Subject: 9 g micro servo for our model aircraft range

Hello,

We make radio-control parts and mould our own plastics. Builders of small planes and boats ask us for a 9 g micro servo, the little box that turns a horn to the angle the receiver commands. Please design one. We expect to sell 500,000 a year.

It has to fit the airframes already out there. The opening is 23.3 x 12.5 mm, with two 2 mm screws 27.8 mm apart. The output axis lies on the long centre line, 5.3 mm from the opening's centre, at the end where the lead leaves. Keep it within 36 mm overall length, 16 mm above the mounting face to the shaft's end, and 18 mm below. Mass is 9 g without horns.

It should stall at 0.157 N·m and work at 0.052 N·m, which is 0.35 kg hung 15 mm from the axis. Unloaded speed is 500 degrees a second at 4.8 V, over 180 degrees of travel. Receivers supply 4.8 to 6 V and send pulses of 0.5 to 2.4 ms every 20 ms. Peak draw is 3.3 W at 6 V. The lead is 250 mm long with the usual three-way socket at 2.54 mm pitch.

The shaft must take the 21-tooth, 4.8 mm horns that modellers own, with a 2 mm centre screw. Pack a one-armed, a two-armed and a four-armed horn for 0.8 mm pushrod wire, and the screws.

Models sit in damp sheds and hot cars, so allow for humid air and 40 °C, but not for water. Linkages jam, and a jammed one should not burn out the servo.

Our mould tools open in one straight line, without side cores. Assembly is by hand at a bench, so pieces should go in from above or below and stay put when the servo is turned over.

Regards,
Product manager

The designer's answer:

**What the ratings ask of the motor**

The opening limits the body to 12.5 mm wide, which points to a flat-sided brushed motor of 8 x 10 x 12 mm. Wound for 22,000 rpm, it would stall at 1 mN·m and 0.55 A on 4.8 V. With 60% assumed for the gearing, 0.157 N·m would then need a ratio of 0.157 / (0.001 x 0.6) = 262. A speed of 500 degrees a second would allow at most 22,000 x 6 / 500 = 264, with nothing left for friction. So the motor is wound 10% faster and stronger, for 24,200 rpm and 1.1 mN·m. That takes 0.55 x 1.1 x 1.1 = 0.67 A stalled, or 3.2 W at 4.8 V. The ratio may now lie between 238 and 290. Whole teeth give 260.

At stall, a rod 15 mm out pulls with 0.157 / 0.015 = 10.5 N. The last gear mesh sees more, because its wheel's working radius is only 4.6 mm: 34 N.

**260:1 inside a 12 mm width**

Three stages would mean fewer gears. If the last one gives 3.25:1, the other two need about 9:1 each. A 9-tooth pinion then drives an 80-tooth wheel, which at module 0.2 is 16 mm across and wider than the case. Four stages work: 9:47, 11:49, 9:31 and 8:26. Every wheel is 10 mm or less over its tips.

Four stages side by side would put the motor and output axes 5.6 + 3 x 6 = 23.6 mm apart, longer than the body. So the train folds back and forth between two axes. Gears 1 and 3 turn on a steel pin, and gear 2 and the output turn on the output axis. Motor to output is then 11.6 mm.

Modules rise with torque: 0.2, 0.2, 0.3 and 0.35. Faces rise too: 0.9, 1.0, 2.0 and 4.1 mm. With 0.355 for tooth form, the last mesh bends at 34.2 / (4.1 x 0.35 x 0.355) = 67 MPa stalled and a third of that, 22 MPa, at work. The stalled figure is about the yield of acetal and above that of damp nylon, so the electronics limit how long it lasts. That alone wouldn't save damp teeth of plain nylon. The third gear is therefore glass-filled nylon, and the first and second are acetal, as with friction, at 88% a stage, their pinions see 3.7 / (1.0 x 0.2 x 0.355) = 52 MPa and 11.8 / (2.0 x 0.3 x 0.355) = 55 MPa. The wear of acetal on the glass-filled teeth and on acetal has to be tested.

Brass gears would take it, but mass rules them out. The third wheel alone, a disc of about 9 x 2 mm, would weigh 1.1 g instead of 0.17 g. The output gear is acetal, which keeps its size in damp air, where its bearing and spline need it.

**Reading the angle at the output**

A sensor on any other axis would need its own gear and would add that mesh's play to the reading. A 9.4 mm potentiometer goes directly under the output. Its 1.3 mm brass shaft pushes into a D-shaped bore in the output gear, always slightly tight, and gear 2 spins on the same shaft. Motor and potentiometer together span 20.3 mm of the 22.9 mm case, with the pin's boss between them.

**Output bearing and end stops**

The output's 4.9 mm journal runs in a collar 2 mm long, moulded into the top cover with 0.1 mm of play. A 5 x 8 mm ball bearing would run more truly, but with a 0.6 mm wall round it, it would reach 4.6 mm from the axis and take most of the space that the stops use.

The stop lug stands on top of the output wheel, 3.5 to 4.75 mm from the axis. Under the wheel, its shoulders would block the wheel's way in. On top, the cover's straight-pull core forms them. They act 5 degrees beyond each end of travel. At stall the lug presses with 0.157 / 0.0041 = 38 N on 1.25 x 0.85 mm, or 36 MPa. ABS yields at about 40 MPa, less when warm, and a fast impact will give more, so the stops need more contact area.

**A case that opens at both ends**

A clamshell split along the length would need only two pieces, but the seam would run through the motor seat, pin seat and output bearing, and their centres set the meshes. Instead, a middle case carries a deck. Motor and board go in from below, potentiometer and gears from above, and a cover closes each end. The mounting tabs belong to the top cover, so the output bearing's load goes straight to the model's screws.

All three pieces are ABS with walls of about 1 mm. Low spigots, 0.03 mm tight, locate the covers and are meant to hold them while the servo is turned over. Four 1 x 20 mm screws from below clamp the stack, their heads sunk flush with the floor.

**Moulding half a million sets**

At this volume the case pieces, plastic gears and horns are injection moulded, and every one releases in a straight pull. The deck lets the middle case be cored from both ends. The gears pass each other at 0.2 mm, so a gate stub left standing would rub. The gates are therefore sunk 0.3 mm into the undersides. The 10 mm wheel moves with its shaft, so the cover is relieved to 10.4 mm round it.

**Board, lead and a jammed linkage**

The 11.5 x 9.7 mm board lies under the potentiometer and is soldered to its three legs, with two short wires to the motor. A controller reads the pulse and the potentiometer and drives a four-transistor bridge. The motor's full 0.67 A would give 0.0011 x 0.6 x 260 = 0.172 N·m. To spare the teeth, the controller holds it to 0.67 x 0.157 / 0.172 = 0.61 A, so 6 V gives no more torque than 4.8 V. At a full 6 V that current would take 3.7 W, so the draw is held to 3.3 W as well. After 2 s above 0.22 A it drops to 0.22 A; a timer that waited for 0.61 A might never start, as a hot motor takes less. By proportion 0.22 A still gives 0.157 x 0.22 / 0.61 = 0.057 N·m, just above the working torque.

The three-core lead leaves through a notch under the lower seam. A ridge there squeezes the 0.8 mm cores by 0.2 mm as strain relief.

**Bench order and repair**

1. Press the pin into the deck and the pinion onto the motor.
2. Push the motor in from below and the potentiometer from above.
3. Fit the board with its lead and wires, and solder it.
4. Centre the potentiometer, then drop in gears 1, 2 and 3 and press on the output gear.
5. Grease, and press on the top cover.
6. Turn over, lay in the lead, press on the bottom cover and drive the screws.
7. Test, then apply the label.

For repair the four screws give access to everything, but the label crosses the lower seam and must be cut or peeled.

**Check against the brief**

- Opening: met for the body, which is 22.9 x 12.2 mm at its largest, label included. Missed with the lead: its cores are 0.8 mm thick, the end clearance is only 0.4 mm in all, and tilted to pass them the servo measures √(22.8² + 5.4²) = 23.4 mm. The notch must run on down through the floor, so that the lead folds down inside the outline and the servo drops straight in, but that needs a new strain relief.
- Screws and axis position: met, at 27.8 mm and 5.3 mm.
- Envelope: met, at 32.3 mm long, 14.4 mm above the mounting face and 15.9 mm below.
- Mass 9 g: missed by estimate, to be weighed. Bought parts take 4.3 g before the lead's wire, and there is no slack: mouldings add about 3.8 g, the board 0.3 g and the wire 0.8 g, 9.2 g in all. Cores of 1.2 mm, with 470 mm³ more insulation, would add 0.6 g. Thinner case walls must save the last 0.2 g, and which of them can give it up and still fill, seat the parts and hold the screws has to be worked out.
- Stall torque: to be tested. The sum gives 0.172 N·m on an assumed efficiency of 60%, and 0.157 N·m needs 55%. The peak current, 0.61 A by the sum, is set to what gives 0.157 N·m on test. The teeth are not shown to bear it: acetal yields at about 65 MPa, and lower at 40 °C, against 67 MPa in the output wheel and 55 MPa in the second pinion. The output wheel needs a stronger plastic or a wider face, and the acetal pinions need a stall test at 40 °C.
- Working torque: to be tested for wear; 22 MPa in the last teeth is a third of acetal's yield, but fatigue still has to be worked out.
- Speed: to be tested. The motor's free speed gives 24,200 x 6 / 260 = 558 degrees a second, which leaves 10% for friction in the gears. At 22,000 rpm it would be under 2%.
- Travel: met, 180 degrees with stops beyond.
- Supply, pulses and 3.3 W: to be tested with the finished firmware.
- Lead and socket: met, at 250 mm and three ways at 2.54 mm.
- Spline and horns: met in size. The spline has 21 teeth at 4.8 mm, a 1.7 mm hole takes the 2 mm centre screw, and the rod holes are 1.0 mm. All three horns and the screws are packed. The horns' grip is to be tested, as it too rests on a 0.03 mm push fit.
- Damp air: not shown yet. The third gear's swelling has to be set against the 0.036 mm backlash, then tested.
- Jammed linkage at 40 °C: to be tested. With a lasting 0.275 A, good for 0.07 N·m, I estimate 94 °C at the motor can, close to where ABS softens. Heating goes with the current's square, so at 0.22 A the can reaches 40 + 54 x 0.64 = 75 °C. That leaves 0.057 N·m for work, a thin margin that has to be tested.
- Tools: met, with no side cores.
- Bench work: everything but the label goes on from above or below. Whether the covers stay on when turned over is to be tested, as moulding scatter can use up a 0.03 mm push fit. The spigots need crush ribs first, like those in the motor's seat.
- 500,000 a year: suited to moulding throughout; line capacity is not worked out.

Weak spots still open: there is no clutch, so repeated stalls or a horn forced by hand can strip teeth. Play at the horn is an estimated 3 degrees. The buyer has yet to say whether these will do; if not, the output needs a slip clutch and the gears closer fits. The thin brass shaft supports the output's lower end and may see about 220 MPa at stall. If its yield or fatigue strength falls short of that, it must be steel. Both figures need testing.

The model below still lacks five changes: the notch through the floor with its new strain relief, the thinner case walls, the spigots' crush ribs, the larger stops and the stronger output wheel. I won't release it until all are settled.

design.py (build123d, millimetres) builds the pieces and their assembly, and ends with product, the parts list, where each made piece names the folder of its shop programs. Its other words: bodies: what moves as one, the first standing still; joins: how the copies of a body hold; joints: a tree, each at 0 in the pose drawn; couples: gears, screws, belts and cables; cables: drawn only; order: each copy with the way it comes from, and how far; show: about six seconds of the product at work; beside: lies by the product; yearly: how many are made in a year; spec: the ratings, loads, sizes and flows of such a product; drives: what moves each axis; tools: tool points with their payload; tolerances: datums, sizes and fits that matter, by piece. Part 1 of 2:

FILE: design.py
"""9 g micro hobby servo: three-piece ABS case, brushed motor, four spur stages, potentiometer and control board."""
import math
from collections import namedtuple

from build123d import *


# Case
CASE_L, CASE_W = 22.9, 12.1  # at the lower seam
BOTTOM_H, MIDDLE_H = 5.4, 10.5
DECK_Z = BOTTOM_H + MIDDLE_H  # upper seam, and the tabs' underside
WALL = 1.05
DRAFT = 0.6
EDGE_R, CORNER_R = 0.2, 0.5
INNER_R = 0.4
LEAD_IN, SMALL_LEAD_IN = 0.3, 0.1
STEEP_LEAD_IN = 0.15  # across, over the same length, where a thrust face or a thin wall leaves no more
GAP, END_PLAY = 0.1, 0.2  # between faces that must not touch
SEAT_PLAY, CRUSH, CRUSH_R = 0.1, 0.2, 0.2  # a press seat's play on the diameter, its ribs' interference and their radius
PUSH_FIT = 0.03  # interference on the diameter
GRIP_BAND, RUNNING_BAND = [-0.045, 0.02], [-0.025, 0.04]  # limits on the gears' moulded bores
SEAT_BAND, SOCKET_BAND = [-0.04, 0.04], [-0.05, 0.05]  # on the journal and the seats that set the gears' centres

# Axes, all in the long centre plane
OUTPUT_X = 5.3
GEAR_CENTRES, MOTOR_CENTRES = 6.0, 5.6
PIN_X = OUTPUT_X - GEAR_CENTRES
MOTOR_X = PIN_X - MOTOR_CENTRES
TRAVEL, OVERTRAVEL = 90, 5  # degrees to each side, and on from there to the stops

# Case screws, and the spigots round them that locate the covers
SCREW_X, SCREW_Y = 10.0, 4.7
SCREW_D, SCREW_L, SCREW_PITCH = 1.0, 20, 0.32
SCREW_HEAD_D, SCREW_HEAD_H = 1.6, 0.4
SCREW_HOLE_D, SCREW_WAY_D, SCREW_PILOT_D = 1.15, 1.2, 0.8  # in bottom cover, middle case and top cover
SCREW_GROOVE_W, SCREW_RAMP = 1.35, 0.5  # beside the motor the screws run in open grooves of its pocket
SCREW_SEAT_D, SCREW_SEAT_Z = 1.75, 0.4
SCREW_TIP_ROOM = 0.6
COLUMN_R = 1.5
SPIGOT_D, SPIGOT_H, SPIGOT_TIP_H = 1.9, 0.55, 0.2  # low, so that their thin walls fill
SOCKET_D = SPIGOT_D - PUSH_FIT  # the covers stay on while the servo is turned over for its screws
CORNERS = [(sx * SCREW_X, sy * SCREW_Y) for sx in (1, -1) for sy in (1, -1)]
LEAD_END_CORNERS, MOTOR_END_CORNERS = CORNERS[:2], CORNERS[2:]

# Top cover, heights from its rim
COVER_L, COVER_W = 22.6, 12.1
SHOULDER_H, TURRET_H = 6.6, 11.0
TURRET_D, LOBE_D = 11.8, 6.0
TAB_SPAN, TAB_T = 32.3, 2.5
MOUNT_SPAN, MOUNT_D, MOUNT_SLOT = 27.8, 2.1, 1.2
TAB_POCKET_H = 1.4
PANEL_X, PANEL_L, PANEL_W, PANEL_DEPTH = -7.25, 6.3, 9.6, 0.15
BLEND_R, EDGE_BLEND_R = 0.3, 0.25  # at the tabs' roots and between turret and lobe; round the housing's edges
GEAR_ROOM_H, STOP_FACE_H, TURRET_ROOM_H = 5.35, 9.0, 10.0
TURRET_WALL = 0.9
GEAR_RELIEF_D, TRACK_R = 10.3, 4.9
GEAR_2_RELIEF_D = 10.4  # round the largest wheel, which moves with its shaft
COLLAR_R = 3.4  # the output's bearing, all round
ROOF_POCKET_R, ROOF_POCKET_ANGLE = 4.4, 88  # cores out the roof behind the stops

# Middle case, heights from its lower rim
DECK_T = 1.1
PIN_SEAT_D, PIN_SEAT_H = 1.9, 0.2  # thrust face of gear 1
CRADLE_T, CRADLE_H, POT_LEDGE_H = 1.0, 3.0, 5.8
POT_OPENING_D, POT_GRIP = 8.0, 2.0
RIB_T, RIB_Y = 0.8, 4.4  # ribs that hold the board's long edges
RIB_XS = (0.4, 6.6)
PIN_BOSS_L, PIN_BOSS_W = 3.0, 5.0
PIN_HOLE_D = 1.19  # the pin's knurl, 1.35 over its crests, cuts into it; the pin is drawn plain
MOTOR_GRIP, MOTOR_RIBS_AT = 2.0, (75, 105, 255, 285)  # backed by the side walls

# Bottom cover
BOTTOM_DRAFT, BOTTOM_CORNER_R, BOTTOM_EDGE_R = 1.5, 0.9, 0.15
FLOOR_T = 1.1
NOTCH_W = 3.5
PINCH = 0.2  # of the lead by a ridge in the notch
LIP_X, LIP_L, LIP_T, LIP_H = -2.1, 1.3, 1.1, 1.5  # lips, a push fit between the middle case's walls
LIP_Y = (CASE_W + PUSH_FIT - LIP_T) / 2 - WALL
MOTOR_REST_X, MOTOR_REST_T, MOTOR_REST_W = -3.2, 1.15, 3.0
LABEL_L, LABEL_H, LABEL_T, LABEL_Z = 17.5, 13.5, 0.1, 2.2

# Gear train, 260:1; the shifts give pinion and wheel equal strength
Teeth = namedtuple("Teeth", "count module shift tip_d root_d")
MOTOR_PINION, WHEEL_1 = Teeth(9, 0.2, 0.3, 2.3, 1.42), Teeth(47, 0.2, -0.3, 9.63, 8.76)
PINION_1, WHEEL_2 = Teeth(11, 0.2, 0.3, 2.73, 1.84), Teeth(49, 0.2, -0.3, 10.0, 9.14)
PINION_2, WHEEL_3 = Teeth(9, 0.3, 0.25, 3.46, 2.18), Teeth(31, 0.3, -0.25, 9.6, 8.35)
PINION_3, OUTPUT_WHEEL = Teeth(8, 0.35, 0.3, 3.69, 2.2), Teeth(26, 0.35, -0.15, 9.62, 8.1)
PRESSURE_ANGLE = 20
ROOT_ROUND = 0.3  # in modules
BACKLASH = 0.036  # half of it off each tooth
BORE_PLAY, JOURNAL_PLAY = 0.04, 0.1  # pushed apart by all of it, each mesh keeps a contact ratio of 1.1
PIN_D, PIN_L, PIN_Z = 1.2, 14, 12.15
PINION_L, PINION_BORE_D = 2.3, 0.79  # a press fit on the motor shaft
DISH_D, DISH_H = 7.4, 0.1  # the web is sunk inside each wheel's rim
GATES, GATE_RING_R, GATE_POCKET_D, GATE_POCKET_H = 3, 2.7, 1.5, 0.3  # the gates' stubs stay inside the wheels' undersides
GEAR_1_FACE, GEAR_2_FACE, GEAR_3_FACE, OUTPUT_FACE = 0.9, 1.0, 2.0, 4.1  # all but the first
PINION_Z = DECK_Z
GEAR_1_Z = DECK_Z + PIN_SEAT_H
GEAR_2_Z = GEAR_1_Z + GEAR_1_FACE + END_PLAY
GEAR_3_Z = GEAR_2_Z + GEAR_2_FACE + END_PLAY
OUTPUT_Z = GEAR_3_Z + GEAR_3_FACE + END_PLAY
GEAR_1_H, GEAR_2_H, GEAR_3_H = GEAR_3_Z - GEAR_1_Z, OUTPUT_Z - END_PLAY - GEAR_2_Z, OUTPUT_Z + OUTPUT_FACE - GEAR_3_Z

# Output gear, heights from its underside
OUTPUT_H = 9.7
JOURNAL_D, JOURNAL_H = 4.9, DECK_Z + TURRET_H - OUTPUT_Z
OUTPUT_BORE_D = JOURNAL_D + JOURNAL_PLAY
SPLINE_TEETH, SPLINE_D, SPLINE_ROOT_D, SPLINE_END_R = 21, 4.8, 4.5, 0.6  # the 21-tooth 4.8 mm micro servo spline
HORN_PILOT_D, HORN_PILOT_L = 1.7, 4.3  # for the 2 mm horn screw
HUB_D, RECESS_D, RECESS_H = 3.2, 6.0, 2.6
GATE_STEP_D = 7.7  # a sunk step round the recess takes the gates
LUG_R, LUG_H, LUG_ANGLE = 4.75, 1.05, 32  # on top of the wheel, where a straight-pull cover can carry the stops

# Motor: flat-sided 8 x 10 x 12 can
MOTOR_D, MOTOR_FLATS, MOTOR_L, MOTOR_CAP_L = 10.0, 8.0, 12.0, 2.0
MOTOR_BUSH_D, MOTOR_BUSH_H = 3.0, 1.0
MOTOR_SHAFT_D = 0.8
ARMATURE_D, ARMATURE_L, ARMATURE_SLOT, AIR_GAP, CAN_END_T = 6.0, 7.0, 0.7, 0.2, 0.5
BUSH_PLAY, TAG_W, TAG_T = 0.04, 0.9, 0.2  # of motor and potentiometer
MOTOR_TAG_Y, MOTOR_TAG_L = 3.2, 1.3
MOTOR_HOLE_D, MOTOR_HOLE_SPAN = 0.9, 7.0
POCKET_D, POCKET_FLATS = 10.3, 8.24  # at the pocket's mouth; the draft closes it toward the deck
MOTOR_Z = DECK_Z - DECK_T

# Potentiometer, heights from its underside, but the shaft's tip from the floor
POT_D, POT_H, POT_WALL, POT_FLOOR = 9.4, 3.5, 0.7, 1.4
POT_KEY_W, POT_KEY_DEPTH = 1.2, 0.4  # the key stands as high as the cup, so it engages before the ribs grip
POT_SHAFT_D, POT_COLLAR_D = 1.3, 2.0
POT_FLAT_DEPTH, POT_FLAT_L, POT_TIP_Z = 0.3, 2.2, 24.8
POT_BAR_L, POT_BAR_W, POT_BAR_T = 4.6, 1.6, 0.25
POT_RIVET_H = 0.4
POT_ANGLE = 270  # of its track
LIMITER_D, LIMITER_T, LIMITER_H, LIMITER_NOTCH_AT, LIMITER_FINGER = 5.6, 0.4, 2.9, 45, 36
POT_LEG_X, POT_LEG_PITCH, POT_LEG_D, POT_LEG_L = -3.2, 1.6, 0.6, 7.8  # they reach through the board
POT_Z = DECK_Z - POT_H - GAP

# Control board, in the case's own x and y
BOARD_X0, BOARD_X1, BOARD_W, BOARD_T = -1.3, 10.2, 9.7, 0.8
BOARD_NOTCH_X, BOARD_NOTCH_Y, BOARD_NOTCH_R = 8.2, 2.95, 1.0  # clears the screw columns
WIRE_HOLE_X, WIRE_HOLE_D, LEG_HOLE_D, LEAD_HOLE_X, LEAD_HOLE_D = -0.2, 0.5, 0.8, 9.2, 0.6
MOTOR_HOLES = [(WIRE_HOLE_X, side * MOTOR_TAG_Y) for side in (1, -1)]
POT_HOLES = [(OUTPUT_X + POT_LEG_X, k * POT_LEG_PITCH) for k in (1, 0, -1)]
WIRE_D, WIRE_BEND = 0.6, 2.4
PEAK_AMPS, PEAK_SECONDS, WORK_AMPS = 0.61, 2, 0.22  # the motor's limits in the board's program
PEAK_WATTS = 3.3  # and the whole servo's

# Lead and JR socket: three ways at 2.54 mm, for 0.64 mm square pins
CORE_D, CORE_PITCH = 0.8, 0.85
LEAD_HOLE_PITCH = 1.25  # the cores lie this far apart from the board to the notch
LEAD_Z = BOTTOM_H - CORE_D / 2
LEAD_HOLES = [(LEAD_HOLE_X, k * LEAD_HOLE_PITCH) for k in (-1, 0, 1)]
LEAD_WAY = [(15, 5.1, 6), (22, 4.8, 6), (37, 5.1, 28), (49, 5.8, 90)]  # x, z and twist on the way to its coil
COIL_X, COIL_R, COIL_GROWTH, COIL_TURNS = 54, 10.2, 1.4, 2.5  # makes up the 250 mm
PLUG_L, PLUG_W, PLUG_T, PLUG_PITCH = 14.0, 8.0, 2.6, 2.54
PLUG_NOSE, PLUG_WAY, PLUG_MOUTH = 0.8, 1.7, 1.3
PLUG_KEY, PLUG_WINDOW_X, PLUG_WINDOW_L, PLUG_SLIT_L, PLUG_SLIT_W = 0.35, 4.2, 2.0, 3.6, 1.1
CONTACT_L, CONTACT_T, CONTACT_PIN = 10.0, 0.2, 0.64
PLUG_X, PLUG_Y = 25, 2 * COIL_R + COIL_TURNS * COIL_GROWTH

# Horns and their screws, which come loose with the servo
HORN_HUB_D, HORN_HUB_H, HORN_T = 6.9, 4.2, 1.4
HORN_SOCKET_L, HORN_SEAT_D, HORN_SEAT_H, HORN_SCREW_HOLE_D = 2.5, 4.8, 0.8, 2.2
HORN_LEAD_IN = 0.35
HORN_TIP_W, HORN_HOLE_D, HORN_HOLE_PITCH, HORN_FIRST_HOLE = 3.9, 1.0, 2.0, 5.0
Arm = namedtuple("Arm", "angle holes root_w")
SINGLE_ARMS = [Arm(0, 6, 5.6)]
DOUBLE_ARMS = [Arm(0, 6, 5.2), Arm(180, 6, 5.2)]
CROSS_ARMS = [Arm(0, 7, 6.6), Arm(180, 6, 6.6), Arm(90, 2, 4.0), Arm(270, 2, 4.0)]
KIT_SCREW_D, KIT_SCREW_PITCH, MOUNT_SCREW_L, HORN_SCREW_L = 2.0, 0.6, 8, 4
KIT_HEAD_D, KIT_HEAD_H, KIT_WASHER_D, KIT_WASHER_T = 3.4, 1.6, 4.5, 0.4
KIT_ANGLE = 132

UP, DOWN = [0, 0, 1], [0, 0, -1]
ON_BASE = (Align.CENTER, Align.CENTER, Align.MIN)
HANGING = (Align.CENTER, Align.CENTER, Align.MAX)


def polar(radius, degrees):
    return radius * math.cos(math.radians(degrees)), radius * math.sin(math.radians(degrees))


def at(z):
    return Plane.XY.offset(z)


def gear_outline(teeth):
    """Involute spur teeth with round roots, the first centred on +x."""
    alpha = math.radians(PRESSURE_ANGLE)
    base_r, root_r, tip_r = teeth.module * teeth.count / 2 * math.cos(alpha), teeth.root_d / 2, teeth.tip_d / 2
    half_at_base = (math.pi / 2 + 2 * teeth.shift * math.tan(alpha) - BACKLASH / 2 / teeth.module) / teeth.count + math.tan(alpha) - alpha
    first, last = (math.sqrt((r / base_r) ** 2 - 1) for r in (max(base_r, root_r + ROOT_ROUND * teeth.module), tip_r))
    rolls = [math.sqrt(first**2 + (last**2 - first**2) * (k / 5) ** 1.5) for k in range(6)]
    flank = [(base_r * math.hypot(1, t), math.degrees(half_at_base - t + math.atan(t))) for t in rolls]
    step, (foot_r, foot) = 360 / teeth.count, flank[0]
    with BuildSketch(mode=Mode.PRIVATE) as outline:
        with BuildLine():
            for k in range(teeth.count):
                mid = k * step
                for side in (-1, 1):
                    Spline(*(polar(r, mid + side * half) for r, half in flank))
                ThreePointArc(*(polar(tip_r, mid + side * flank[-1][1]) for side in (-1, 0, 1)))
                ThreePointArc(polar(foot_r, mid + foot), polar(root_r, mid + step / 2), polar(foot_r, mid + step - foot))
        make_face()
    return outline.sketch


def spline_outline(less=0.0):
    """Serrations with round crests and roots; less comes off the diameters."""
    half_step, mean_r = 180 / SPLINE_TEETH, (SPLINE_D + SPLINE_ROOT_D - 2 * less) / 4
    with BuildSketch(mode=Mode.PRIVATE) as outline:
        with BuildLine():
            for k, d in enumerate((SPLINE_D - less, SPLINE_ROOT_D - less) * SPLINE_TEETH):
                ThreePointArc(polar(mean_r, (k - 0.5) * half_step), polar(d / 2, k * half_step), polar(mean_r, (k + 0.5) * half_step))
        make_face()
    return outline.sketch


def sector(radius, angle):
    """A sector about the origin, centred on +x."""
    with BuildSketch(mode=Mode.PRIVATE) as outline:
        with BuildLine():
            arc = CenterArc((0, 0), radius, -angle / 2, angle)
            Polyline(arc @ 1, (0, 0), arc @ 0)
        make_face()
    return outline.sketch


def motor_outline(d=MOTOR_D, flats=MOTOR_FLATS):
    with BuildSketch(mode=Mode.PRIVATE) as outline:
        Circle(d / 2)
        Rectangle(flats, 2 * MOTOR_D, mode=Mode.INTERSECT)
    return outline.sketch


def pocket_outline():
    """The motor's pocket, with a groove to each of the two screws beside it."""
    with BuildSketch(mode=Mode.PRIVATE) as outline:
        with Locations((MOTOR_X, 0)):
            add(motor_outline(POCKET_D, POCKET_FLATS))
        for x, y in MOTOR_END_CORNERS:
            SlotCenterPoint(((x + MOTOR_X) / 2, y / 2), (x, y), SCREW_GROOVE_W)
    return outline.sketch


def ribbed_seat(d, ribs):
    """A seat with play round a part of diameter d, and round ribs that the part crushes."""
    with BuildSketch(mode=Mode.PRIVATE) as outline:
        Circle((d + SEAT_PLAY) / 2)
        with PolarLocations((d - CRUSH) / 2 + CRUSH_R, ribs, start_angle=90):
            Circle(CRUSH_R, mode=Mode.SUBTRACT)
    return outline.sketch


def flatted(d):
    """A round section with the flat of the potentiometer shaft."""
    with BuildSketch(mode=Mode.PRIVATE) as outline:
        Circle(d / 2)
        with Locations((0, POT_FLAT_DEPTH - POT_SHAFT_D / 2)):
            Rectangle(POT_COLLAR_D, POT_COLLAR_D, align=(Align.CENTER, Align.MIN), mode=Mode.INTERSECT)
    return outline.sketch


def room_outline(length, width):
    """The inside of a case piece: a rectangle less the four screw columns."""
    with BuildSketch(mode=Mode.PRIVATE) as outline:
        Rectangle(length, width)
        with Locations(*CORNERS):
            Circle(COLUMN_R, mode=Mode.SUBTRACT)
        fillet(outline.vertices(), INNER_R)
    return outline.sketch


def turret_outline(less=0.0):
    """Turret and lobe, rounded where they meet."""
    with BuildSketch(mode=Mode.PRIVATE) as outline:
        with Locations((OUTPUT_X, 0)):
            Circle(TURRET_D / 2 - less + BLEND_R)
        with Locations((PIN_X, 0)):
            Circle(LOBE_D / 2 - less + BLEND_R)
        offset(amount=-BLEND_R)
    return outline.sketch


def rims(part, z, d):
    """The round edges of diameter d at height z."""
    return [e for e in part.edges().filter_by(GeomType.CIRCLE) if abs(e.arc_center.Z - z) < 0.01 and abs(2 * e.radius - d) < 0.03]


def turret():
    """Turret and lobe, blended into the shoulder; the blend runs out in the housing's walls."""
    with BuildPart(mode=Mode.PRIVATE) as drum:
        extrude(at(GEAR_ROOM_H) * turret_outline(), TURRET_H - GEAR_ROOM_H, taper=DRAFT)
        fillet(drum.edges().group_by(Axis.Z)[-1], EDGE_R)
        extrude(at(GEAR_ROOM_H) * turret_outline(-EDGE_R), SHOULDER_H - GEAR_ROOM_H)
        fillet(drum.faces().filter_by(Plane.XY).sort_by(Axis.Z)[1].inner_wires()[0].edges(), EDGE_R)
        with BuildSketch():
            Rectangle(COVER_L, COVER_W)
        extrude(amount=TURRET_H + GAP, taper=DRAFT, mode=Mode.INTERSECT)
    return drum.part


def make_top_cover():
    with BuildPart() as cover:
        # Tabs, gear housing with its sunk panel, and turret
        with BuildSketch():
            RectangleRounded(TAB_SPAN, COVER_W, CORNER_R)
        extrude(amount=TAB_T, taper=DRAFT)
        with BuildSketch():
            Rectangle(COVER_L, COVER_W)
        extrude(amount=SHOULDER_H, taper=DRAFT)
        roots = cover.edges().filter_by(Axis.Y).filter_by_position(Axis.Z, TAB_T, TAB_T).filter_by_position(Axis.X, -COVER_L / 2, COVER_L / 2)
        fillet(roots, BLEND_R)
        edges = cover.edges().filter_by_position(Axis.Z, TAB_T - GAP, SHOULDER_H)
        fillet([e for e in edges if abs(e.center().Y) > GAP or e.center().Z > SHOULDER_H - GAP or abs(e.center().X) > MOUNT_SPAN / 2], EDGE_BLEND_R)
        with BuildSketch(at(SHOULDER_H)):
            with Locations((PANEL_X, 0)):
                RectangleRounded(PANEL_L, PANEL_W, CORNER_R)
        extrude(amount=-PANEL_DEPTH, taper=45, mode=Mode.SUBTRACT)
        add(turret())
        # Slotted mounting holes, and the pockets under the tabs
        with BuildSketch():
            with PolarLocations(MOUNT_SPAN / 2, 2):
                Circle(MOUNT_D / 2)
                Rectangle(TAB_SPAN - MOUNT_SPAN, MOUNT_SLOT, align=(Align.MIN, Align.CENTER))
        extrude(amount=TAB_T, mode=Mode.SUBTRACT)
        with BuildSketch() as pockets:
            Rectangle(TAB_SPAN - 2 * WALL, COVER_W - 2 * WALL)
            Rectangle(CASE_L + 2 * GAP, COVER_W, mode=Mode.SUBTRACT)
            Rectangle(TAB_SPAN, MOUNT_D + 2 * WALL, mode=Mode.SUBTRACT)
            fillet(pockets.vertices(), INNER_R)
        extrude(amount=TAB_POCKET_H, taper=2 * DRAFT, mode=Mode.SUBTRACT)
        # Gear room, relieved round the wheels
        with BuildSketch():
            add(room_outline(COVER_L - 2 * WALL, COVER_W - 2 * WALL))
            with Locations((PIN_X, 0), (OUTPUT_X, 0)):
                Circle(GEAR_RELIEF_D / 2)
        extrude(amount=GEAR_ROOM_H, taper=DRAFT, mode=Mode.SUBTRACT)
        with BuildSketch():
            with Locations((OUTPUT_X, 0)):
                Circle(GEAR_2_RELIEF_D / 2)
        extrude(amount=GEAR_3_Z + GAP - DECK_Z, taper=DRAFT, mode=Mode.SUBTRACT)
        extrude(at(GEAR_ROOM_H) * turret_outline(TURRET_WALL), STOP_FACE_H - GEAR_ROOM_H, taper=DRAFT, mode=Mode.SUBTRACT)
        # Track of the output's lug, outside the bearing's collar; its two ends are the stops
        with BuildSketch(Plane((OUTPUT_X, 0, STOP_FACE_H))):
            add(sector(TRACK_R, 2 * (TRAVEL + OVERTRAVEL) + LUG_ANGLE))
            add(sector(ROOF_POCKET_R, ROOF_POCKET_ANGLE), rotation=180)
            Circle(COLLAR_R, mode=Mode.SUBTRACT)
        extrude(amount=TURRET_ROOM_H - STOP_FACE_H, mode=Mode.SUBTRACT)
        # Output bearing, and the socket that takes the pin without play
        with Locations((OUTPUT_X, 0, STOP_FACE_H)):
            Cylinder(OUTPUT_BORE_D / 2, TURRET_H, align=ON_BASE, mode=Mode.SUBTRACT)
        chamfer(rims(cover, STOP_FACE_H, OUTPUT_BORE_D), LEAD_IN)
        with Locations((PIN_X, 0, STOP_FACE_H)):
            Cylinder((PIN_D - PUSH_FIT) / 2, PIN_Z + PIN_L + GAP - DECK_Z - STOP_FACE_H, align=ON_BASE, mode=Mode.SUBTRACT)
        chamfer(rims(cover, STOP_FACE_H, PIN_D - PUSH_FIT), LEAD_IN)
        # Spigot sockets and pilot holes
        with Locations(*CORNERS):
            Cylinder(SOCKET_D / 2, SPIGOT_H + GAP, align=ON_BASE, mode=Mode.SUBTRACT)
            Cylinder(SCREW_PILOT_D / 2, SCREW_SEAT_Z + SCREW_L + SCREW_TIP_ROOM - DECK_Z, align=ON_BASE, mode=Mode.SUBTRACT)
        chamfer(rims(cover, 0, SOCKET_D), SMALL_LEAD_IN)
        chamfer(rims(cover, SPIGOT_H + GAP, SCREW_PILOT_D), LEAD_IN)
    return cover.part


def spigot():
    with BuildPart(mode=Mode.PRIVATE) as peg:
        Cylinder(SPIGOT_D / 2, SPIGOT_H - SPIGOT_TIP_H, align=ON_BASE)
        with Locations((0, 0, SPIGOT_H)):
            Cone(SPIGOT_D / 2, SPIGOT_D / 2 - STEEP_LEAD_IN, SPIGOT_TIP_H, align=HANGING)
    return peg.part


def make_middle_case():
    deck_under, pot_floor = MIDDLE_H - DECK_T, POT_Z - BOTTOM_H
    room = room_outline(CASE_L - 2 * WALL, CASE_W - 2 * WALL)
    with BuildPart() as case:
        with BuildSketch():
            RectangleRounded(CASE_L, CASE_W, CORNER_R)
        extrude(amount=MIDDLE_H, taper=DRAFT)
        # Motor pocket: its flats take the motor's reaction, and the can crushes four ribs under the deck
        extrude(pocket_outline(), deck_under, taper=DRAFT, mode=Mode.SUBTRACT)
        extrude(Pos(MOTOR_X, 0) * motor_outline(POCKET_D + 2 * LEAD_IN, POCKET_FLATS + 2 * LEAD_IN), 2 * LEAD_IN, taper=45, mode=Mode.SUBTRACT)
        with Locations((MOTOR_X, 0, deck_under - MOTOR_GRIP)):
            with Locations(*(polar((MOTOR_D - CRUSH) / 2 + CRUSH_R, a) for a in MOTOR_RIBS_AT)):
                Cylinder(CRUSH_R, MOTOR_GRIP, align=ON_BASE)
                Cone(0, CRUSH_R, MOTOR_GRIP / 2, align=HANGING)
        # Board room, cored on up to the deck between motor cradle and potentiometer well
        with BuildPart(mode=Mode.SUBTRACT):
            with BuildSketch():
                add(room)
                with Locations((LIP_X - LIP_L / 2 - GAP, 0)):
                    Rectangle(CASE_L, CASE_L, align=(Align.MIN, Align.CENTER), mode=Mode.INTERSECT)
            extrude(amount=deck_under, taper=DRAFT)
            cradle = Pos(MOTOR_X, 0, CRADLE_H) * motor_outline(POCKET_D + 2 * CRADLE_T, POCKET_FLATS + 2 * CRADLE_T)
            extrude(cradle, MIDDLE_H, taper=-DRAFT, mode=Mode.SUBTRACT)
            with BuildSketch(at(POT_LEDGE_H)):
                with Locations((OUTPUT_X, 0)):
                    Circle(POT_D / 2 + WALL)
                    Rectangle(POT_D + 2 * WALL, CASE_W, align=(Align.MIN, Align.CENTER))
                with Locations((PIN_X, 0)):
                    Rectangle(PIN_BOSS_L, PIN_BOSS_W)
            extrude(amount=MIDDLE_H, taper=-DRAFT, mode=Mode.SUBTRACT)
            with BuildSketch(at(BOARD_T)):
                with Locations(*((x, side * (RIB_Y + WALL)) for x in RIB_XS for side in (1, -1))):
                    Rectangle(RIB_T, 2 * WALL)
            extrude(amount=MIDDLE_H, taper=-DRAFT, mode=Mode.SUBTRACT)
        # Potentiometer well with its crush ribs, ledge and key
        extrude(Pos(OUTPUT_X, 0, pot_floor) * ribbed_seat(POT_D, 6), MIDDLE_H, mode=Mode.SUBTRACT)
        with Locations((OUTPUT_X, 0, MIDDLE_H)):
            Cone((POT_D - CRUSH) / 2 - GAP, POT_D / 2 + LEAD_IN, MIDDLE_H - pot_floor - POT_GRIP, align=HANGING, mode=Mode.SUBTRACT)
        with BuildSketch(Plane.YZ.offset(OUTPUT_X - POT_D / 2)) as key:
            with Locations((0, pot_floor)):
                Rectangle(POT_KEY_W - 2 * GAP, POT_H, align=(Align.CENTER, Align.MIN))
            chamfer(key.vertices().group_by(Axis.Y)[-1], LEAD_IN)
        extrude(amount=POT_KEY_DEPTH - GAP, both=True)
        with Locations((OUTPUT_X, 0, POT_LEDGE_H)):
            Cone(POT_OPENING_D / 2, POT_OPENING_D / 2 + SMALL_LEAD_IN, pot_floor - POT_LEDGE_H, align=ON_BASE, mode=Mode.SUBTRACT)
        # Seats of the motor's bush and of the gear pin
        with Locations((MOTOR_X, 0, deck_under)):
            Cylinder((MOTOR_BUSH_D - PUSH_FIT) / 2, DECK_T, align=ON_BASE, mode=Mode.SUBTRACT)
        chamfer(rims(case, deck_under, MOTOR_BUSH_D - PUSH_FIT), LEAD_IN)
        with Locations((PIN_X, 0, MIDDLE_H)):
            Cylinder(PIN_SEAT_D / 2, PIN_SEAT_H, align=ON_BASE)
        with Locations((PIN_X, 0, PIN_Z - BOTTOM_H)):
            Cylinder(PIN_HOLE_D / 2, PIN_L, align=ON_BASE, mode=Mode.SUBTRACT)
        with Locations((PIN_X, 0, MIDDLE_H + PIN_SEAT_H)):
            Cone(PIN_HOLE_D / 2, PIN_HOLE_D / 2 + STEEP_LEAD_IN, LEAD_IN, align=HANGING, mode=Mode.SUBTRACT)
        # Spigots, sockets and screw holes; a ramp leads each groove's screw into the deck
        with Locations(*((x, y, MIDDLE_H) for x, y in CORNERS)):
            add(spigot())
        with Locations(*LEAD_END_CORNERS):
            Cylinder(SOCKET_D / 2, SPIGOT_H + GAP, align=ON_BASE, mode=Mode.SUBTRACT)
        chamfer(rims(case, 0, SOCKET_D), SMALL_LEAD_IN)
        with BuildSketch():
            with Locations(*LEAD_END_CORNERS):
                Circle(SCREW_WAY_D / 2)
        extrude(amount=POT_LEDGE_H, taper=DRAFT, mode=Mode.SUBTRACT)
        for corners, foot in ((LEAD_END_CORNERS, POT_LEDGE_H), (MOTOR_END_CORNERS, deck_under)):
            with BuildSketch(at(MIDDLE_H + SPIGOT_H)):
                with Locations(*corners):
                    Circle(SCREW_WAY_D / 2)
            extrude(amount=foot - MIDDLE_H - SPIGOT_H, taper=DRAFT, mode=Mode.SUBTRACT)
        for x, y in MOTOR_END_CORNERS:
            inward = Vector(MOTOR_X - x, -y).normalized()
            with BuildSketch(Plane(Vector(x, y, deck_under) + inward * SCREW_RAMP)):
                Circle(SCREW_D / 2)
            extrude(amount=SCREW_RAMP * math.sqrt(2), dir=Vector(UP) - inward, mode=Mode.SUBTRACT)
    return case.part


def make_bottom_cover():
    motor_end = MOTOR_Z - MOTOR_L - END_PLAY
    with BuildPart() as cover:
        with BuildSketch(at(BOTTOM_H)):
            RectangleRounded(CASE_L, CASE_W, BOTTOM_CORNER_R)
        extrude(amount=-BOTTOM_H, taper=BOTTOM_DRAFT)
        fillet(cover.edges().group_by(Axis.Z)[0], BOTTOM_EDGE_R)
        extrude(at(BOTTOM_H) * room_outline(CASE_L - 2 * WALL, CASE_W - 2 * WALL), FLOOR_T - BOTTOM_H, taper=BOTTOM_DRAFT, mode=Mode.SUBTRACT)
        # Two steps and a rib behind the motor's end cap keep it from leaving its seat
        extrude(at(BOTTOM_H) * pocket_outline(), motor_end - BOTTOM_H, taper=DRAFT, mode=Mode.SUBTRACT)
        with BuildSketch(at(FLOOR_T)):
            with Locations((MOTOR_REST_X, 0)):
                Rectangle(MOTOR_REST_T, MOTOR_REST_W)
        extrude(amount=motor_end - FLOOR_T, taper=DRAFT)
        # Ribs under the board; lips and spigots that push into the middle case
        with BuildSketch(at(FLOOR_T)):
            with Locations(*((x, side * (RIB_Y + WALL / 2)) for x in RIB_XS for side in (1, -1))):
                Rectangle(RIB_T, WALL)
        extrude(amount=BOTTOM_H - GAP - FLOOR_T, taper=DRAFT)
        with BuildSketch(at(FLOOR_T)):
            with Locations(*((LIP_X, side * (LIP_Y + GAP)) for side in (1, -1))):
                Rectangle(LIP_L + 2 * GAP, LIP_T + 4 * GAP)
        extrude(amount=BOTTOM_H - FLOOR_T, taper=DRAFT)
        with BuildSketch(at(BOTTOM_H)):
            with Locations(*((LIP_X, side * LIP_Y) for side in (1, -1))):
                Rectangle(LIP_L, LIP_T)
        extrude(amount=LIP_H, taper=DRAFT)
        chamfer(cover.edges().group_by(Axis.Z)[-1], LEAD_IN)
        with Locations(*((x, y, BOTTOM_H) for x, y in LEAD_END_CORNERS)):
            add(spigot())
        # Notch for the lead, with a ridge that pinches it against the middle case
        with Locations((CASE_L / 2, 0, BOTTOM_H)):
            Box(3 * WALL, NOTCH_W, CORE_D, align=HANGING, mode=Mode.SUBTRACT)
        with Locations(((CASE_L - WALL) / 2, 0, BOTTOM_H - CORE_D)):
            Cylinder(PINCH, NOTCH_W, rotation=(90, 0, 0))
        with Locations(*CORNERS):
            Cylinder(SCREW_SEAT_D / 2, SCREW_SEAT_Z, align=ON_BASE, mode=Mode.SUBTRACT)
            Cylinder(SCREW_HOLE_D / 2, BOTTOM_H + SPIGOT_H, align=ON_BASE, mode=Mode.SUBTRACT)
        chamfer(rims(cover, SCREW_SEAT_Z, SCREW_HOLE_D), SMALL_LEAD_IN)
    return cover.part


def pinion_teeth(teeth, length):
    """A pinion whose upper tooth ends are chamfered, for the next wheel to drop into mesh."""
    with BuildPart(mode=Mode.PRIVATE) as pinion:
        Cylinder(teeth.tip_d / 2 + GAP, length, align=ON_BASE)
        chamfer(pinion.edges().group_by(Axis.Z)[-1], LEAD_IN + GAP)
        extrude(gear_outline(teeth), length, mode=Mode.INTERSECT)
    return pinion.part


def compound_gear(wheel, face, pinion, height, shaft_d):
    bore_r = (shaft_d + BORE_PLAY) / 2
    with BuildPart() as gear:
        extrude(gear_outline(wheel), face)
        with Locations((0, 0, face)):
            Cone(DISH_D / 2 - DISH_H, DISH_D / 2, DISH_H, align=HANGING, mode=Mode.SUBTRACT)
        # Gate pockets, each backed by a pad in the dish
        with PolarLocations(GATE_RING_R, GATES):
            Cone(GATE_POCKET_D / 2, GATE_POCKET_D / 2 - GATE_POCKET_H, GATE_POCKET_H, align=ON_BASE, mode=Mode.SUBTRACT)
            with Locations((0, 0, face)):
                Cone(GATE_POCKET_D / 2, GATE_POCKET_D / 2 - DISH_H, DISH_H, align=HANGING)
        add(pinion_teeth(pinion, height))
        Cylinder(bore_r, height, align=ON_BASE, mode=Mode.SUBTRACT)
        Cone(bore_r + STEEP_LEAD_IN, bore_r, LEAD_IN, align=ON_BASE, mode=Mode.SUBTRACT)
    return gear.part


def make_gear_1():
    return compound_gear(WHEEL_1, GEAR_1_FACE, PINION_1, GEAR_1_H, PIN_D)


def make_gear_2():
    return compound_gear(WHEEL_2, GEAR_2_FACE, PINION_2, GEAR_2_H, POT_SHAFT_D)


def make_gear_3():
    return compound_gear(WHEEL_3, GEAR_3_FACE, PINION_3, GEAR_3_H, PIN_D)


def make_output_gear():
    bore_d, bore_l = POT_SHAFT_D - PUSH_FIT, POT_TIP_Z - OUTPUT_Z
    flat_from = bore_l - POT_FLAT_L + END_PLAY
    with BuildPart() as gear:
        # Spline with a rounded end, on the journal, whose lead-in runs out between the serrations
        with Locations((0, 0, JOURNAL_H)):
            Cylinder(JOURNAL_D / 2, OUTPUT_H - JOURNAL_H, align=ON_BASE)
        fillet(gear.edges().group_by(Axis.Z)[-1], SPLINE_END_R)
        extrude(spline_outline(), OUTPUT_H, mode=Mode.INTERSECT)
        Cylinder(JOURNAL_D / 2, JOURNAL_H, align=ON_BASE)
        with Locations((0, 0, JOURNAL_H)):
            Cone(JOURNAL_D / 2, JOURNAL_D / 2 - LEAD_IN, LEAD_IN, align=ON_BASE)
        # Wheel, and the stop lug, which stands on teeth that never come into mesh
        extrude(gear_outline(OUTPUT_WHEEL), OUTPUT_FACE)
        with BuildSketch():
            add(sector(LUG_R, LUG_ANGLE))
            Circle(COLLAR_R + GAP, mode=Mode.SUBTRACT)
        extrude(amount=OUTPUT_FACE + LUG_H)
        with BuildSketch(Plane.XZ) as recess:
            slope = RECESS_H * math.tan(math.radians(2 * DRAFT))
            step = (GATE_STEP_D / 2, 0), (GATE_STEP_D / 2, GATE_POCKET_H), (RECESS_D / 2, GATE_POCKET_H)
            Polygon((HUB_D / 2, 0), *step, (RECESS_D / 2 - slope, RECESS_H), (HUB_D / 2 + slope, RECESS_H), align=None)
            fillet(recess.vertices().group_by(Axis.Y)[-1], INNER_R)
        revolve(axis=Axis.Z, mode=Mode.SUBTRACT)
        # D-bore: it grips the potentiometer shaft all round, and its floor takes the push of fitting a horn
        Cylinder(bore_d / 2, flat_from, align=ON_BASE, mode=Mode.SUBTRACT)
        extrude(at(flat_from) * flatted(bore_d), bore_l - flat_from, mode=Mode.SUBTRACT)
        Cone(bore_d / 2 + STEEP_LEAD_IN, bore_d / 2, LEAD_IN, align=ON_BASE, mode=Mode.SUBTRACT)
        with Locations((0, 0, OUTPUT_H)):
            CounterSinkHole(HORN_PILOT_D / 2, HORN_PILOT_D / 2 + LEAD_IN, HORN_PILOT_L, 90)
    return gear.part


def board_outline():
    with BuildSketch(mode=Mode.PRIVATE) as outline:
        with Locations((BOARD_X0, 0)):
            Rectangle(BOARD_X1 - BOARD_X0, BOARD_W, align=(Align.MIN, Align.CENTER))
        with Locations(*((BOARD_NOTCH_X + COLUMN_R, side * (BOARD_NOTCH_Y + COLUMN_R)) for side in (1, -1))):
            RectangleRounded(2 * COLUMN_R, 2 * COLUMN_R, BOARD_NOTCH_R, mode=Mode.SUBTRACT)
    return outline.sketch


def make_control_board():
    with BuildPart() as board:
        extrude(board_outline(), BOARD_T)
        with Locations(*MOTOR_HOLES):
            Hole(WIRE_HOLE_D / 2)
        with Locations(*POT_HOLES):
            Hole(LEG_HOLE_D / 2)
        with Locations(*LEAD_HOLES):
            Hole(LEAD_HOLE_D / 2)
    return board.part


def make_label():
    with BuildPart() as label:
        with BuildSketch():
            RectangleRounded(LABEL_L, LABEL_H, EDGE_R)
        extrude(amount=LABEL_T)
    return label.part


def last_hole(arm):
    return HORN_FIRST_HOLE + (arm.holes - 1) * HORN_HOLE_PITCH


def horn(arms):
    """A horn, its outer face at z = 0 and its splined socket, a push fit on the output, open to +z."""
    with BuildPart() as piece:
        for arm in arms:
            reach = last_hole(arm)
            with BuildSketch(Plane.XY.rotated((0, 0, arm.angle))):
                with BuildLine():
                    sides = Polyline((reach, HORN_TIP_W / 2), (0, arm.root_w / 2), (0, -arm.root_w / 2), (reach, -HORN_TIP_W / 2))
                    TangentArc(sides @ 1, sides @ 0, tangent=sides % 1)
                make_face()
            extrude(amount=HORN_T, taper=2 * DRAFT)
        with BuildSketch():
            Circle(HORN_HUB_D / 2)
        extrude(amount=HORN_HUB_H, taper=2 * DRAFT)
        fillet(piece.edges().group_by(Axis.Z)[-1], EDGE_R)
        extrude(at(HORN_HUB_H) * spline_outline(PUSH_FIT), -HORN_SOCKET_L, mode=Mode.SUBTRACT)
        with Locations((0, 0, HORN_HUB_H)):
            Cone(SPLINE_ROOT_D / 2 - GAP, SPLINE_D / 2 + GAP, HORN_LEAD_IN, align=HANGING, mode=Mode.SUBTRACT)
        Cylinder(HORN_SEAT_D / 2, HORN_SEAT_H, align=ON_BASE, mode=Mode.SUBTRACT)
        Hole(HORN_SCREW_HOLE_D / 2)
        with Locations(*(polar(HORN_FIRST_HOLE + k * HORN_HOLE_PITCH, arm.angle) for arm in arms for k in range(arm.holes))):
            Hole(HORN_HOLE_D / 2)
    return piece.part


def make_single_horn():
    return horn(SINGLE_ARMS)


def make_double_horn():
    return horn(DOUBLE_ARMS)


def make_cross_horn():
    return horn(CROSS_ARMS)


# Bought parts


def make_gear_pin():
    with BuildPart() as pin:
        Cylinder(PIN_D / 2, PIN_L, align=ON_BASE)
        chamfer(pin.edges().filter_by(GeomType.CIRCLE), PIN_D / 10)
    return pin.part


def make_motor_pinion():
    with BuildPart() as pinion:
        add(pinion_teeth(MOTOR_PINION, PINION_L))
        Cylinder(PINION_BORE_D / 2, PINION_L, align=ON_BASE, mode=Mode.SUBTRACT)
        Cone(PINION_BORE_D / 2 + STEEP_LEAD_IN, PINION_BORE_D / 2, LEAD_IN, align=ON_BASE, mode=Mode.SUBTRACT)
    return pinion.part


def make_motor_can():
    """Front face at z = 0, with the magnets and the front bush."""
    with BuildPart() as can:
        extrude(motor_outline(), MOTOR_CAP_L - MOTOR_L)
        fillet(can.edges().group_by(Axis.Z)[-1], INNER_R)
        Cylinder(MOTOR_BUSH_D / 2, MOTOR_BUSH_H, align=ON_BASE)
        with Locations((0, 0, -CAN_END_T)):
            Cylinder(ARMATURE_D / 2 + AIR_GAP, MOTOR_L, align=HANGING, mode=Mode.SUBTRACT)
        Hole((MOTOR_SHAFT_D + BUSH_PLAY) / 2)
        with GridLocations(0, MOTOR_HOLE_SPAN, 1, 2):
            Hole(MOTOR_HOLE_D / 2, CAN_END_T / 2)
    return can.part


def make_motor_end_cap():
    """Outer face at z = 0, with the rear bearing and two solder tags."""
    with BuildPart() as cap:
        extrude(motor_outline(), MOTOR_CAP_L)
        Cylinder(MOTOR_BUSH_D / 2, MOTOR_BUSH_H, align=HANGING)
        with GridLocations(0, 2 * MOTOR_TAG_Y, 1, 2):
            Box(TAG_T, TAG_W, MOTOR_TAG_L, align=HANGING)
        Cylinder((MOTOR_SHAFT_D + BUSH_PLAY) / 2, MOTOR_CAP_L, align=ON_BASE, mode=Mode.SUBTRACT)
    return cap.part


def make_motor_rotor():
    """Shaft, three-pole armature and commutator; z = 0 is the can's front face."""
    with BuildPart() as rotor:
        with BuildSketch(at(-CAN_END_T - GAP)):
            Circle(ARMATURE_D / 2)
            with PolarLocations(ARMATURE_D / 2, 3):
                Rectangle(ARMATURE_D / 2, ARMATURE_SLOT, mode=Mode.SUBTRACT)
        extrude(amount=-ARMATURE_L)
        with Locations((0, 0, MOTOR_CAP_L - MOTOR_L + GAP)):
            Cylinder(MOTOR_SHAFT_D, MOTOR_L - ARMATURE_L, align=ON_BASE)
        with Locations((0, 0, GAP - MOTOR_L)):
            Cylinder(MOTOR_SHAFT_D / 2, MOTOR_L + PINION_Z + PINION_L - MOTOR_Z - GAP, align=ON_BASE)
        chamfer(rotor.edges().group_by(Axis.Z)[-1], SMALL_LEAD_IN)
    return rotor.part


def make_potentiometer_body():
    """Cup with a keyway, a bump for the limiter and three pointed legs."""
    with BuildPart() as body:
        Cylinder(POT_D / 2, POT_H, align=ON_BASE)
        with Locations((0, 0, POT_FLOOR)):
            Cylinder(POT_D / 2 - POT_WALL, POT_H, align=ON_BASE, mode=Mode.SUBTRACT)
            with Locations((POT_WALL - POT_D / 2, 0)):
                Cylinder(POT_WALL, POT_H - POT_FLOOR, align=ON_BASE)
        with Locations((-POT_D / 2, 0)):
            Box(2 * POT_KEY_DEPTH, POT_KEY_W, POT_H, align=ON_BASE, mode=Mode.SUBTRACT)
        with Locations(*((POT_LEG_X, y) for _, y in POT_HOLES)):
            Cylinder(POT_LEG_D / 2, POT_LEG_L, align=HANGING)
        chamfer(body.edges().group_by(Axis.Z)[0], POT_LEG_D / 3)
        Hole((POT_SHAFT_D + BUSH_PLAY) / 2)
    return body.part


def make_potentiometer_shaft():
    """Riveted under the cup; gear 2 runs on it above the collar, and its tip is flatted. A bar holds the limiter down."""
    with BuildPart() as shaft:
        Cylinder(POT_SHAFT_D / 2, POT_TIP_Z - POT_FLAT_L - POT_Z, align=ON_BASE)
        extrude(flatted(POT_SHAFT_D), POT_TIP_Z - POT_Z)
        chamfer(shaft.edges().group_by(Axis.Z)[-1], SMALL_LEAD_IN)
        with Locations((0, 0, POT_FLOOR)):
            Cylinder(POT_COLLAR_D / 2, GEAR_2_Z - POT_Z - POT_FLOOR, align=ON_BASE)
        with Locations((0, 0, LIMITER_H + LIMITER_T)):
            Box(POT_BAR_L, POT_BAR_W, POT_BAR_T, align=ON_BASE)
        with Locations((0, 0, -GAP / 2)):
            Cylinder(POT_COLLAR_D / 2, POT_RIVET_H, align=HANGING)
        Cylinder(POT_SHAFT_D / 2, POT_RIVET_H, align=HANGING)
    return shaft.part


def make_potentiometer_limiter():
    """Stamped plate with a stop finger, and the wiper that reaches down to the track."""
    reach = POT_D / 2 - POT_WALL - 2 * GAP
    with BuildPart() as plate:
        with BuildSketch():
            Circle(LIMITER_D / 2)
            with Locations(polar(LIMITER_D / 2, LIMITER_NOTCH_AT), polar(LIMITER_D / 2, -LIMITER_NOTCH_AT)):
                Circle(POT_COLLAR_D / 2, mode=Mode.SUBTRACT)
            add(sector(reach, LIMITER_FINGER))
            Circle(POT_COLLAR_D / 2, mode=Mode.SUBTRACT)
        extrude(amount=LIMITER_T)
        with Locations((reach - POT_WALL, 0)):
            Box(TAG_T, TAG_W, LIMITER_H - POT_FLOOR, align=HANGING)
    return plate.part

def make_plug_housing():
    """Mouths at x = 0, the lead toward +x, three latch tongues on top."""
    with BuildPart() as housing:
        Box(PLUG_L, PLUG_W, PLUG_T, align=(Align.MIN, Align.CENTER, Align.MIN))
        chamfer(housing.edges().filter_by(Axis.X).group_by(Axis.Z)[0], PLUG_KEY)
        with BuildSketch(Plane.YZ.offset(PLUG_NOSE)):
            with Locations((0, PLUG_T / 2)), GridLocations(PLUG_PITCH, 0, 3, 1):
                Rectangle(PLUG_WAY, PLUG_WAY)
        extrude(amount=PLUG_L, mode=Mode.SUBTRACT)
        with BuildSketch(Plane.YZ):
            with Locations((0, PLUG_T / 2)), GridLocations(PLUG_PITCH, 0, 3, 1):
                Rectangle(PLUG_MOUTH, PLUG_MOUTH)
        extrude(amount=PLUG_NOSE, taper=15, mode=Mode.SUBTRACT)
        with BuildSketch(at(PLUG_T)):
            with Locations((PLUG_WINDOW_X, 0)):
                Rectangle(PLUG_WINDOW_L, 2 * PLUG_PITCH + PLUG_WAY)
                with GridLocations(0, PLUG_PITCH, 1, 2):
                    Rectangle(PLUG_SLIT_L, PLUG_SLIT_W, align=(Align.MIN, Align.CENTER))
        extrude(amount=(PLUG_WAY - PLUG_T) / 2 - GAP, mode=Mode.SUBTRACT)
    return housing.part


def make_plug_contact():
    with BuildPart() as contact:
        with BuildSketch(Plane.YZ):
            Rectangle(PLUG_WAY, PLUG_WAY)
            Rectangle(PLUG_WAY - 2 * CONTACT_T, PLUG_WAY - 2 * CONTACT_T, mode=Mode.SUBTRACT)
        extrude(amount=CONTACT_L)
        with BuildSketch(Plane.YZ.offset(PLUG_NOSE)):
            Rectangle(PLUG_WAY, PLUG_WAY)
            Rectangle(CONTACT_PIN, CONTACT_PIN, mode=Mode.SUBTRACT)
        extrude(amount=CONTACT_L / 3)
    return contact.part


def tapping_screw(d, length, head_d, head_h, washer_d=0.0):
    """Cross-recessed pan head on z = 0, the pointed shank toward -z."""
    with BuildPart() as screw:
        Cylinder(head_d / 2, head_h, align=ON_BASE)
        fillet(screw.edges().group_by(Axis.Z)[-1], head_h / 2)
        if washer_d:
            Cylinder(washer_d / 2, KIT_WASHER_T, align=ON_BASE)
        Cylinder(d / 2, length, align=HANGING)
        chamfer(screw.edges().group_by(Axis.Z)[0], d / 4)
        with BuildPart(mode=Mode.SUBTRACT):
            with BuildSketch(at(head_h)):
                Rectangle(head_d, 0.18 * head_d)
                Rectangle(0.18 * head_d, head_d)
            extrude(amount=-head_h)
            with Locations((0, 0, head_h)):
                Cone(0.15 * head_d, 0.3 * head_d, 0.7 * head_h, align=HANGING, mode=Mode.INTERSECT)
    return screw.part


def make_case_screw():
    return tapping_screw(SCREW_D, SCREW_L, SCREW_HEAD_D, SCREW_HEAD_H)


def make_mounting_screw():
    return tapping_screw(KIT_SCREW_D, MOUNT_SCREW_L, KIT_HEAD_D, KIT_HEAD_H, KIT_WASHER_D)


def make_horn_screw():
    return tapping_screw(KIT_SCREW_D, HORN_SCREW_L, KIT_HEAD_D, KIT_HEAD_H)


# Placing


def meshed(angle, teeth, mate, toward):
    """The turn at which mate, lying in the direction toward, meshes with teeth that stand at angle."""
    return toward + 180 + 180 / mate.count - (angle - toward) * teeth.count / mate.count


def on_table(along, across, z=0.0):
    return Rot(0, 0, KIT_ANGLE) * Pos(along, across, z)


def lying(length, rim_d):
    """A screw that lies on its head's rim and its tip."""
    tilt = math.atan2(rim_d / 2 - KIT_SCREW_D / 2, length - KIT_SCREW_D / 4)
    return Pos(0, 0, rim_d / 2 * math.cos(tilt)) * Rot(0, math.degrees(tilt) - 90, 0)


GEAR_3_TURN = meshed(0, OUTPUT_WHEEL, PINION_3, 180)
GEAR_2_TURN = meshed(GEAR_3_TURN, WHEEL_3, PINION_2, 0)
GEAR_1_TURN = meshed(GEAR_2_TURN, WHEEL_2, PINION_1, 180)
MOTOR_TURN = meshed(GEAR_1_TURN, WHEEL_1, MOTOR_PINION, 180)
LABEL_PLACE = Pos(0, -CASE_W / 2, BOTTOM_H) * Rot(90 - DRAFT, 0, 0) * Pos(0, LABEL_Z + LABEL_H / 2 - BOTTOM_H)

if __name__ == "__main__":
    case_screw, contact, mounting_screw = make_case_screw(), make_plug_contact(), make_mounting_screw()
    assembly = Compound(children=[
        Location((0, 0, BOTTOM_H)) * make_middle_case(),  # Middle case-1
        Location((0, 0, DECK_Z)) * make_top_cover(),  # Top cover-1
        Location((0, 0, 0)) * make_bottom_cover(),  # Bottom cover-1
        *[Location((x, y, SCREW_SEAT_Z), (180, 0, 0)) * case_screw for x, y in CORNERS],  # Case screw
        Location((MOTOR_X, 0, MOTOR_Z)) * make_motor_can(),  # Motor can-1
        Location((MOTOR_X, 0, MOTOR_Z - MOTOR_L)) * make_motor_end_cap(),  # Motor end cap-1
        Location((MOTOR_X, 0, MOTOR_Z)) * make_motor_rotor(),  # Motor rotor-1
        Location((MOTOR_X, 0, PINION_Z), (0, 0, MOTOR_TURN)) * make_motor_pinion(),  # Motor pinion-1
        Location((PIN_X, 0, PIN_Z)) * make_gear_pin(),  # Gear pin-1
        Location((PIN_X, 0, GEAR_1_Z), (0, 0, GEAR_1_TURN)) * make_gear_1(),  # First gear-1
        Location((OUTPUT_X, 0, GEAR_2_Z), (0, 0, GEAR_2_TURN)) * make_gear_2(),  # Second gear-1
        Location((PIN_X, 0, GEAR_3_Z), (0, 0, GEAR_3_TURN)) * make_gear_3(),  # Third gear-1
        Location((OUTPUT_X, 0, OUTPUT_Z)) * make_output_gear(),  # Output gear-1
        Location((OUTPUT_X, 0, POT_Z)) * make_potentiometer_body(),  # Potentiometer body-1
        Location((OUTPUT_X, 0, POT_Z)) * make_potentiometer_shaft(),  # Potentiometer shaft-1
        Location((OUTPUT_X, 0, POT_Z + LIMITER_H)) * make_potentiometer_limiter(),  # Potentiometer limiter-1
        Location((0, 0, BOTTOM_H)) * make_control_board(),  # Control board-1
        LABEL_PLACE * make_label(),  # Label-1
        Location((PLUG_X, PLUG_Y, 0)) * make_plug_housing(),  # Plug housing-1
        *[Location((PLUG_X + PLUG_NOSE, PLUG_Y + k * PLUG_PITCH, PLUG_T / 2)) * contact for k in (1, 0, -1)],  # Plug contact
        on_table(35, -3) * make_cross_horn(),  # Cross horn-1
        on_table(43, 9) * make_double_horn(),  # Double horn-1
        on_table(14, -9) * make_single_horn(),  # Single horn-1
        *[on_table(along, -9.5) * lying(MOUNT_SCREW_L, KIT_WASHER_D) * mounting_screw for along in (41, 52)],  # Mounting screw
        on_table(19, 8) * Rot(0, 0, 90) * lying(HORN_SCREW_L, KIT_HEAD_D) * make_horn_screw(),  # Horn screw-1
    ])


def lead_core(k):
    """Core k (-1 brown, 0 red, 1 orange): from under its hole in the board, out through the notch, twisted on edge, coiled, and flat again into the plug."""
    def spot(x, y, z, heading, twist, pitch=CORE_PITCH):
        across, up = polar(k * pitch, twist)
        dx, dy = polar(1, heading)
        return ["case", [x - across * dy, y + across * dx, z + up], [dx, dy, 0]]

    on_edge = CORE_PITCH + CORE_D / 2
    way = [spot(x, 0, LEAD_Z, 0, 0, LEAD_HOLE_PITCH) for x in (LEAD_HOLE_X, CASE_L / 2 + GAP)]
    way += [spot(x, 0, z, 0, twist) for x, z, twist in LEAD_WAY]
    for step in range(round(8 * COIL_TURNS) + 1):
        x, y = polar(COIL_R + COIL_GROWTH * step / 8, 45 * step - 90)
        fall = (1 + math.cos(math.pi * min(step / 5, 1))) / 2
        way.append(spot(COIL_X + x, COIL_R + y, on_edge + (LEAD_WAY[-1][1] - on_edge) * fall, 45 * step, 90))
    way.append(spot((COIL_X + PLUG_X + PLUG_L) / 2, PLUG_Y, on_edge + CORE_D / 2, 180, 45, (CORE_PITCH + PLUG_PITCH) / 2))
    way += [spot(x, PLUG_Y, PLUG_T / 2, 180, 0, PLUG_PITCH) for x in (PLUG_X + PLUG_L + GAP, PLUG_X + CONTACT_L - CORE_D)]
    return way


def motor_wire(y):
    low = MOTOR_Z - MOTOR_L - MOTOR_TAG_L + WIRE_D
    return [["case", [MOTOR_X + TAG_T / 2, y, low], [1, 0, 0]], ["case", [WIRE_HOLE_X - WIRE_BEND, y, low], [1, 0, 0]],
            ["case", [WIRE_HOLE_X, y, low + WIRE_BEND], UP], ["case", [WIRE_HOLE_X, y, BOTTOM_H], UP]]


def moulded(folder, material, finish):
    return {"folder": folder, "material": material, "finish": finish}


def self_tapping(name, d, pitch, length, grams):
    thread = {"male": True, "d": d, "pitch": -pitch, "from": [0, 0, 0], "to": [0, 0, -length]}
    return {"bought": name, "material": "steel", "finish": "nickel", "grams": grams, "threads": [thread]}


def hinge(name, body, x, z, **more):
    return {"name": name, "type": "hinge", "on": "case", "moves": body, "at": [x, 0, z], "axis": [0, 0, 1], **more}


def held(d, x, z, band):
    """Limits on the round face of diameter d about the axis at x, at the height z."""
    return {"at": [x, d / 2, z], "size": band}


def stage(follows, drive, pinion, wheel, between):
    return {"follows": follows, "drive": drive, "ratio": -wheel.count / pinion.count, "between": between}


MOTOR = "brushed DC motor 8 x 10 x 12, 4.8 to 6 V, 24200 rpm, 1.1 mN m and 0.67 A stalled at 4.8 V"
POTENTIOMETER = f"servo potentiometer 5 kohm linear over {POT_ANGLE} degrees, 9.4 mm, with flatted brass shaft and legs for a board"
PLUG = "JR servo socket, 3 ways at 2.54 mm, 3 A, crimped on a 250 mm lead"
BLACK, WHITE = "#26262c plastic", "#ecebf0 plastic"
CASE_SCREWS = [f"Case screw-{k}" for k in (1, 2, 3, 4)]
KIT = ["Cross horn-1", "Double horn-1", "Single horn-1", "Mounting screw-1", "Mounting screw-2", "Horn screw-1"]
PLUG_PARTS = ["Plug housing-1", "Plug contact-1", "Plug contact-2", "Plug contact-3"]

product = {
    "name": "9 g micro hobby servo",
    "yearly": 500000,
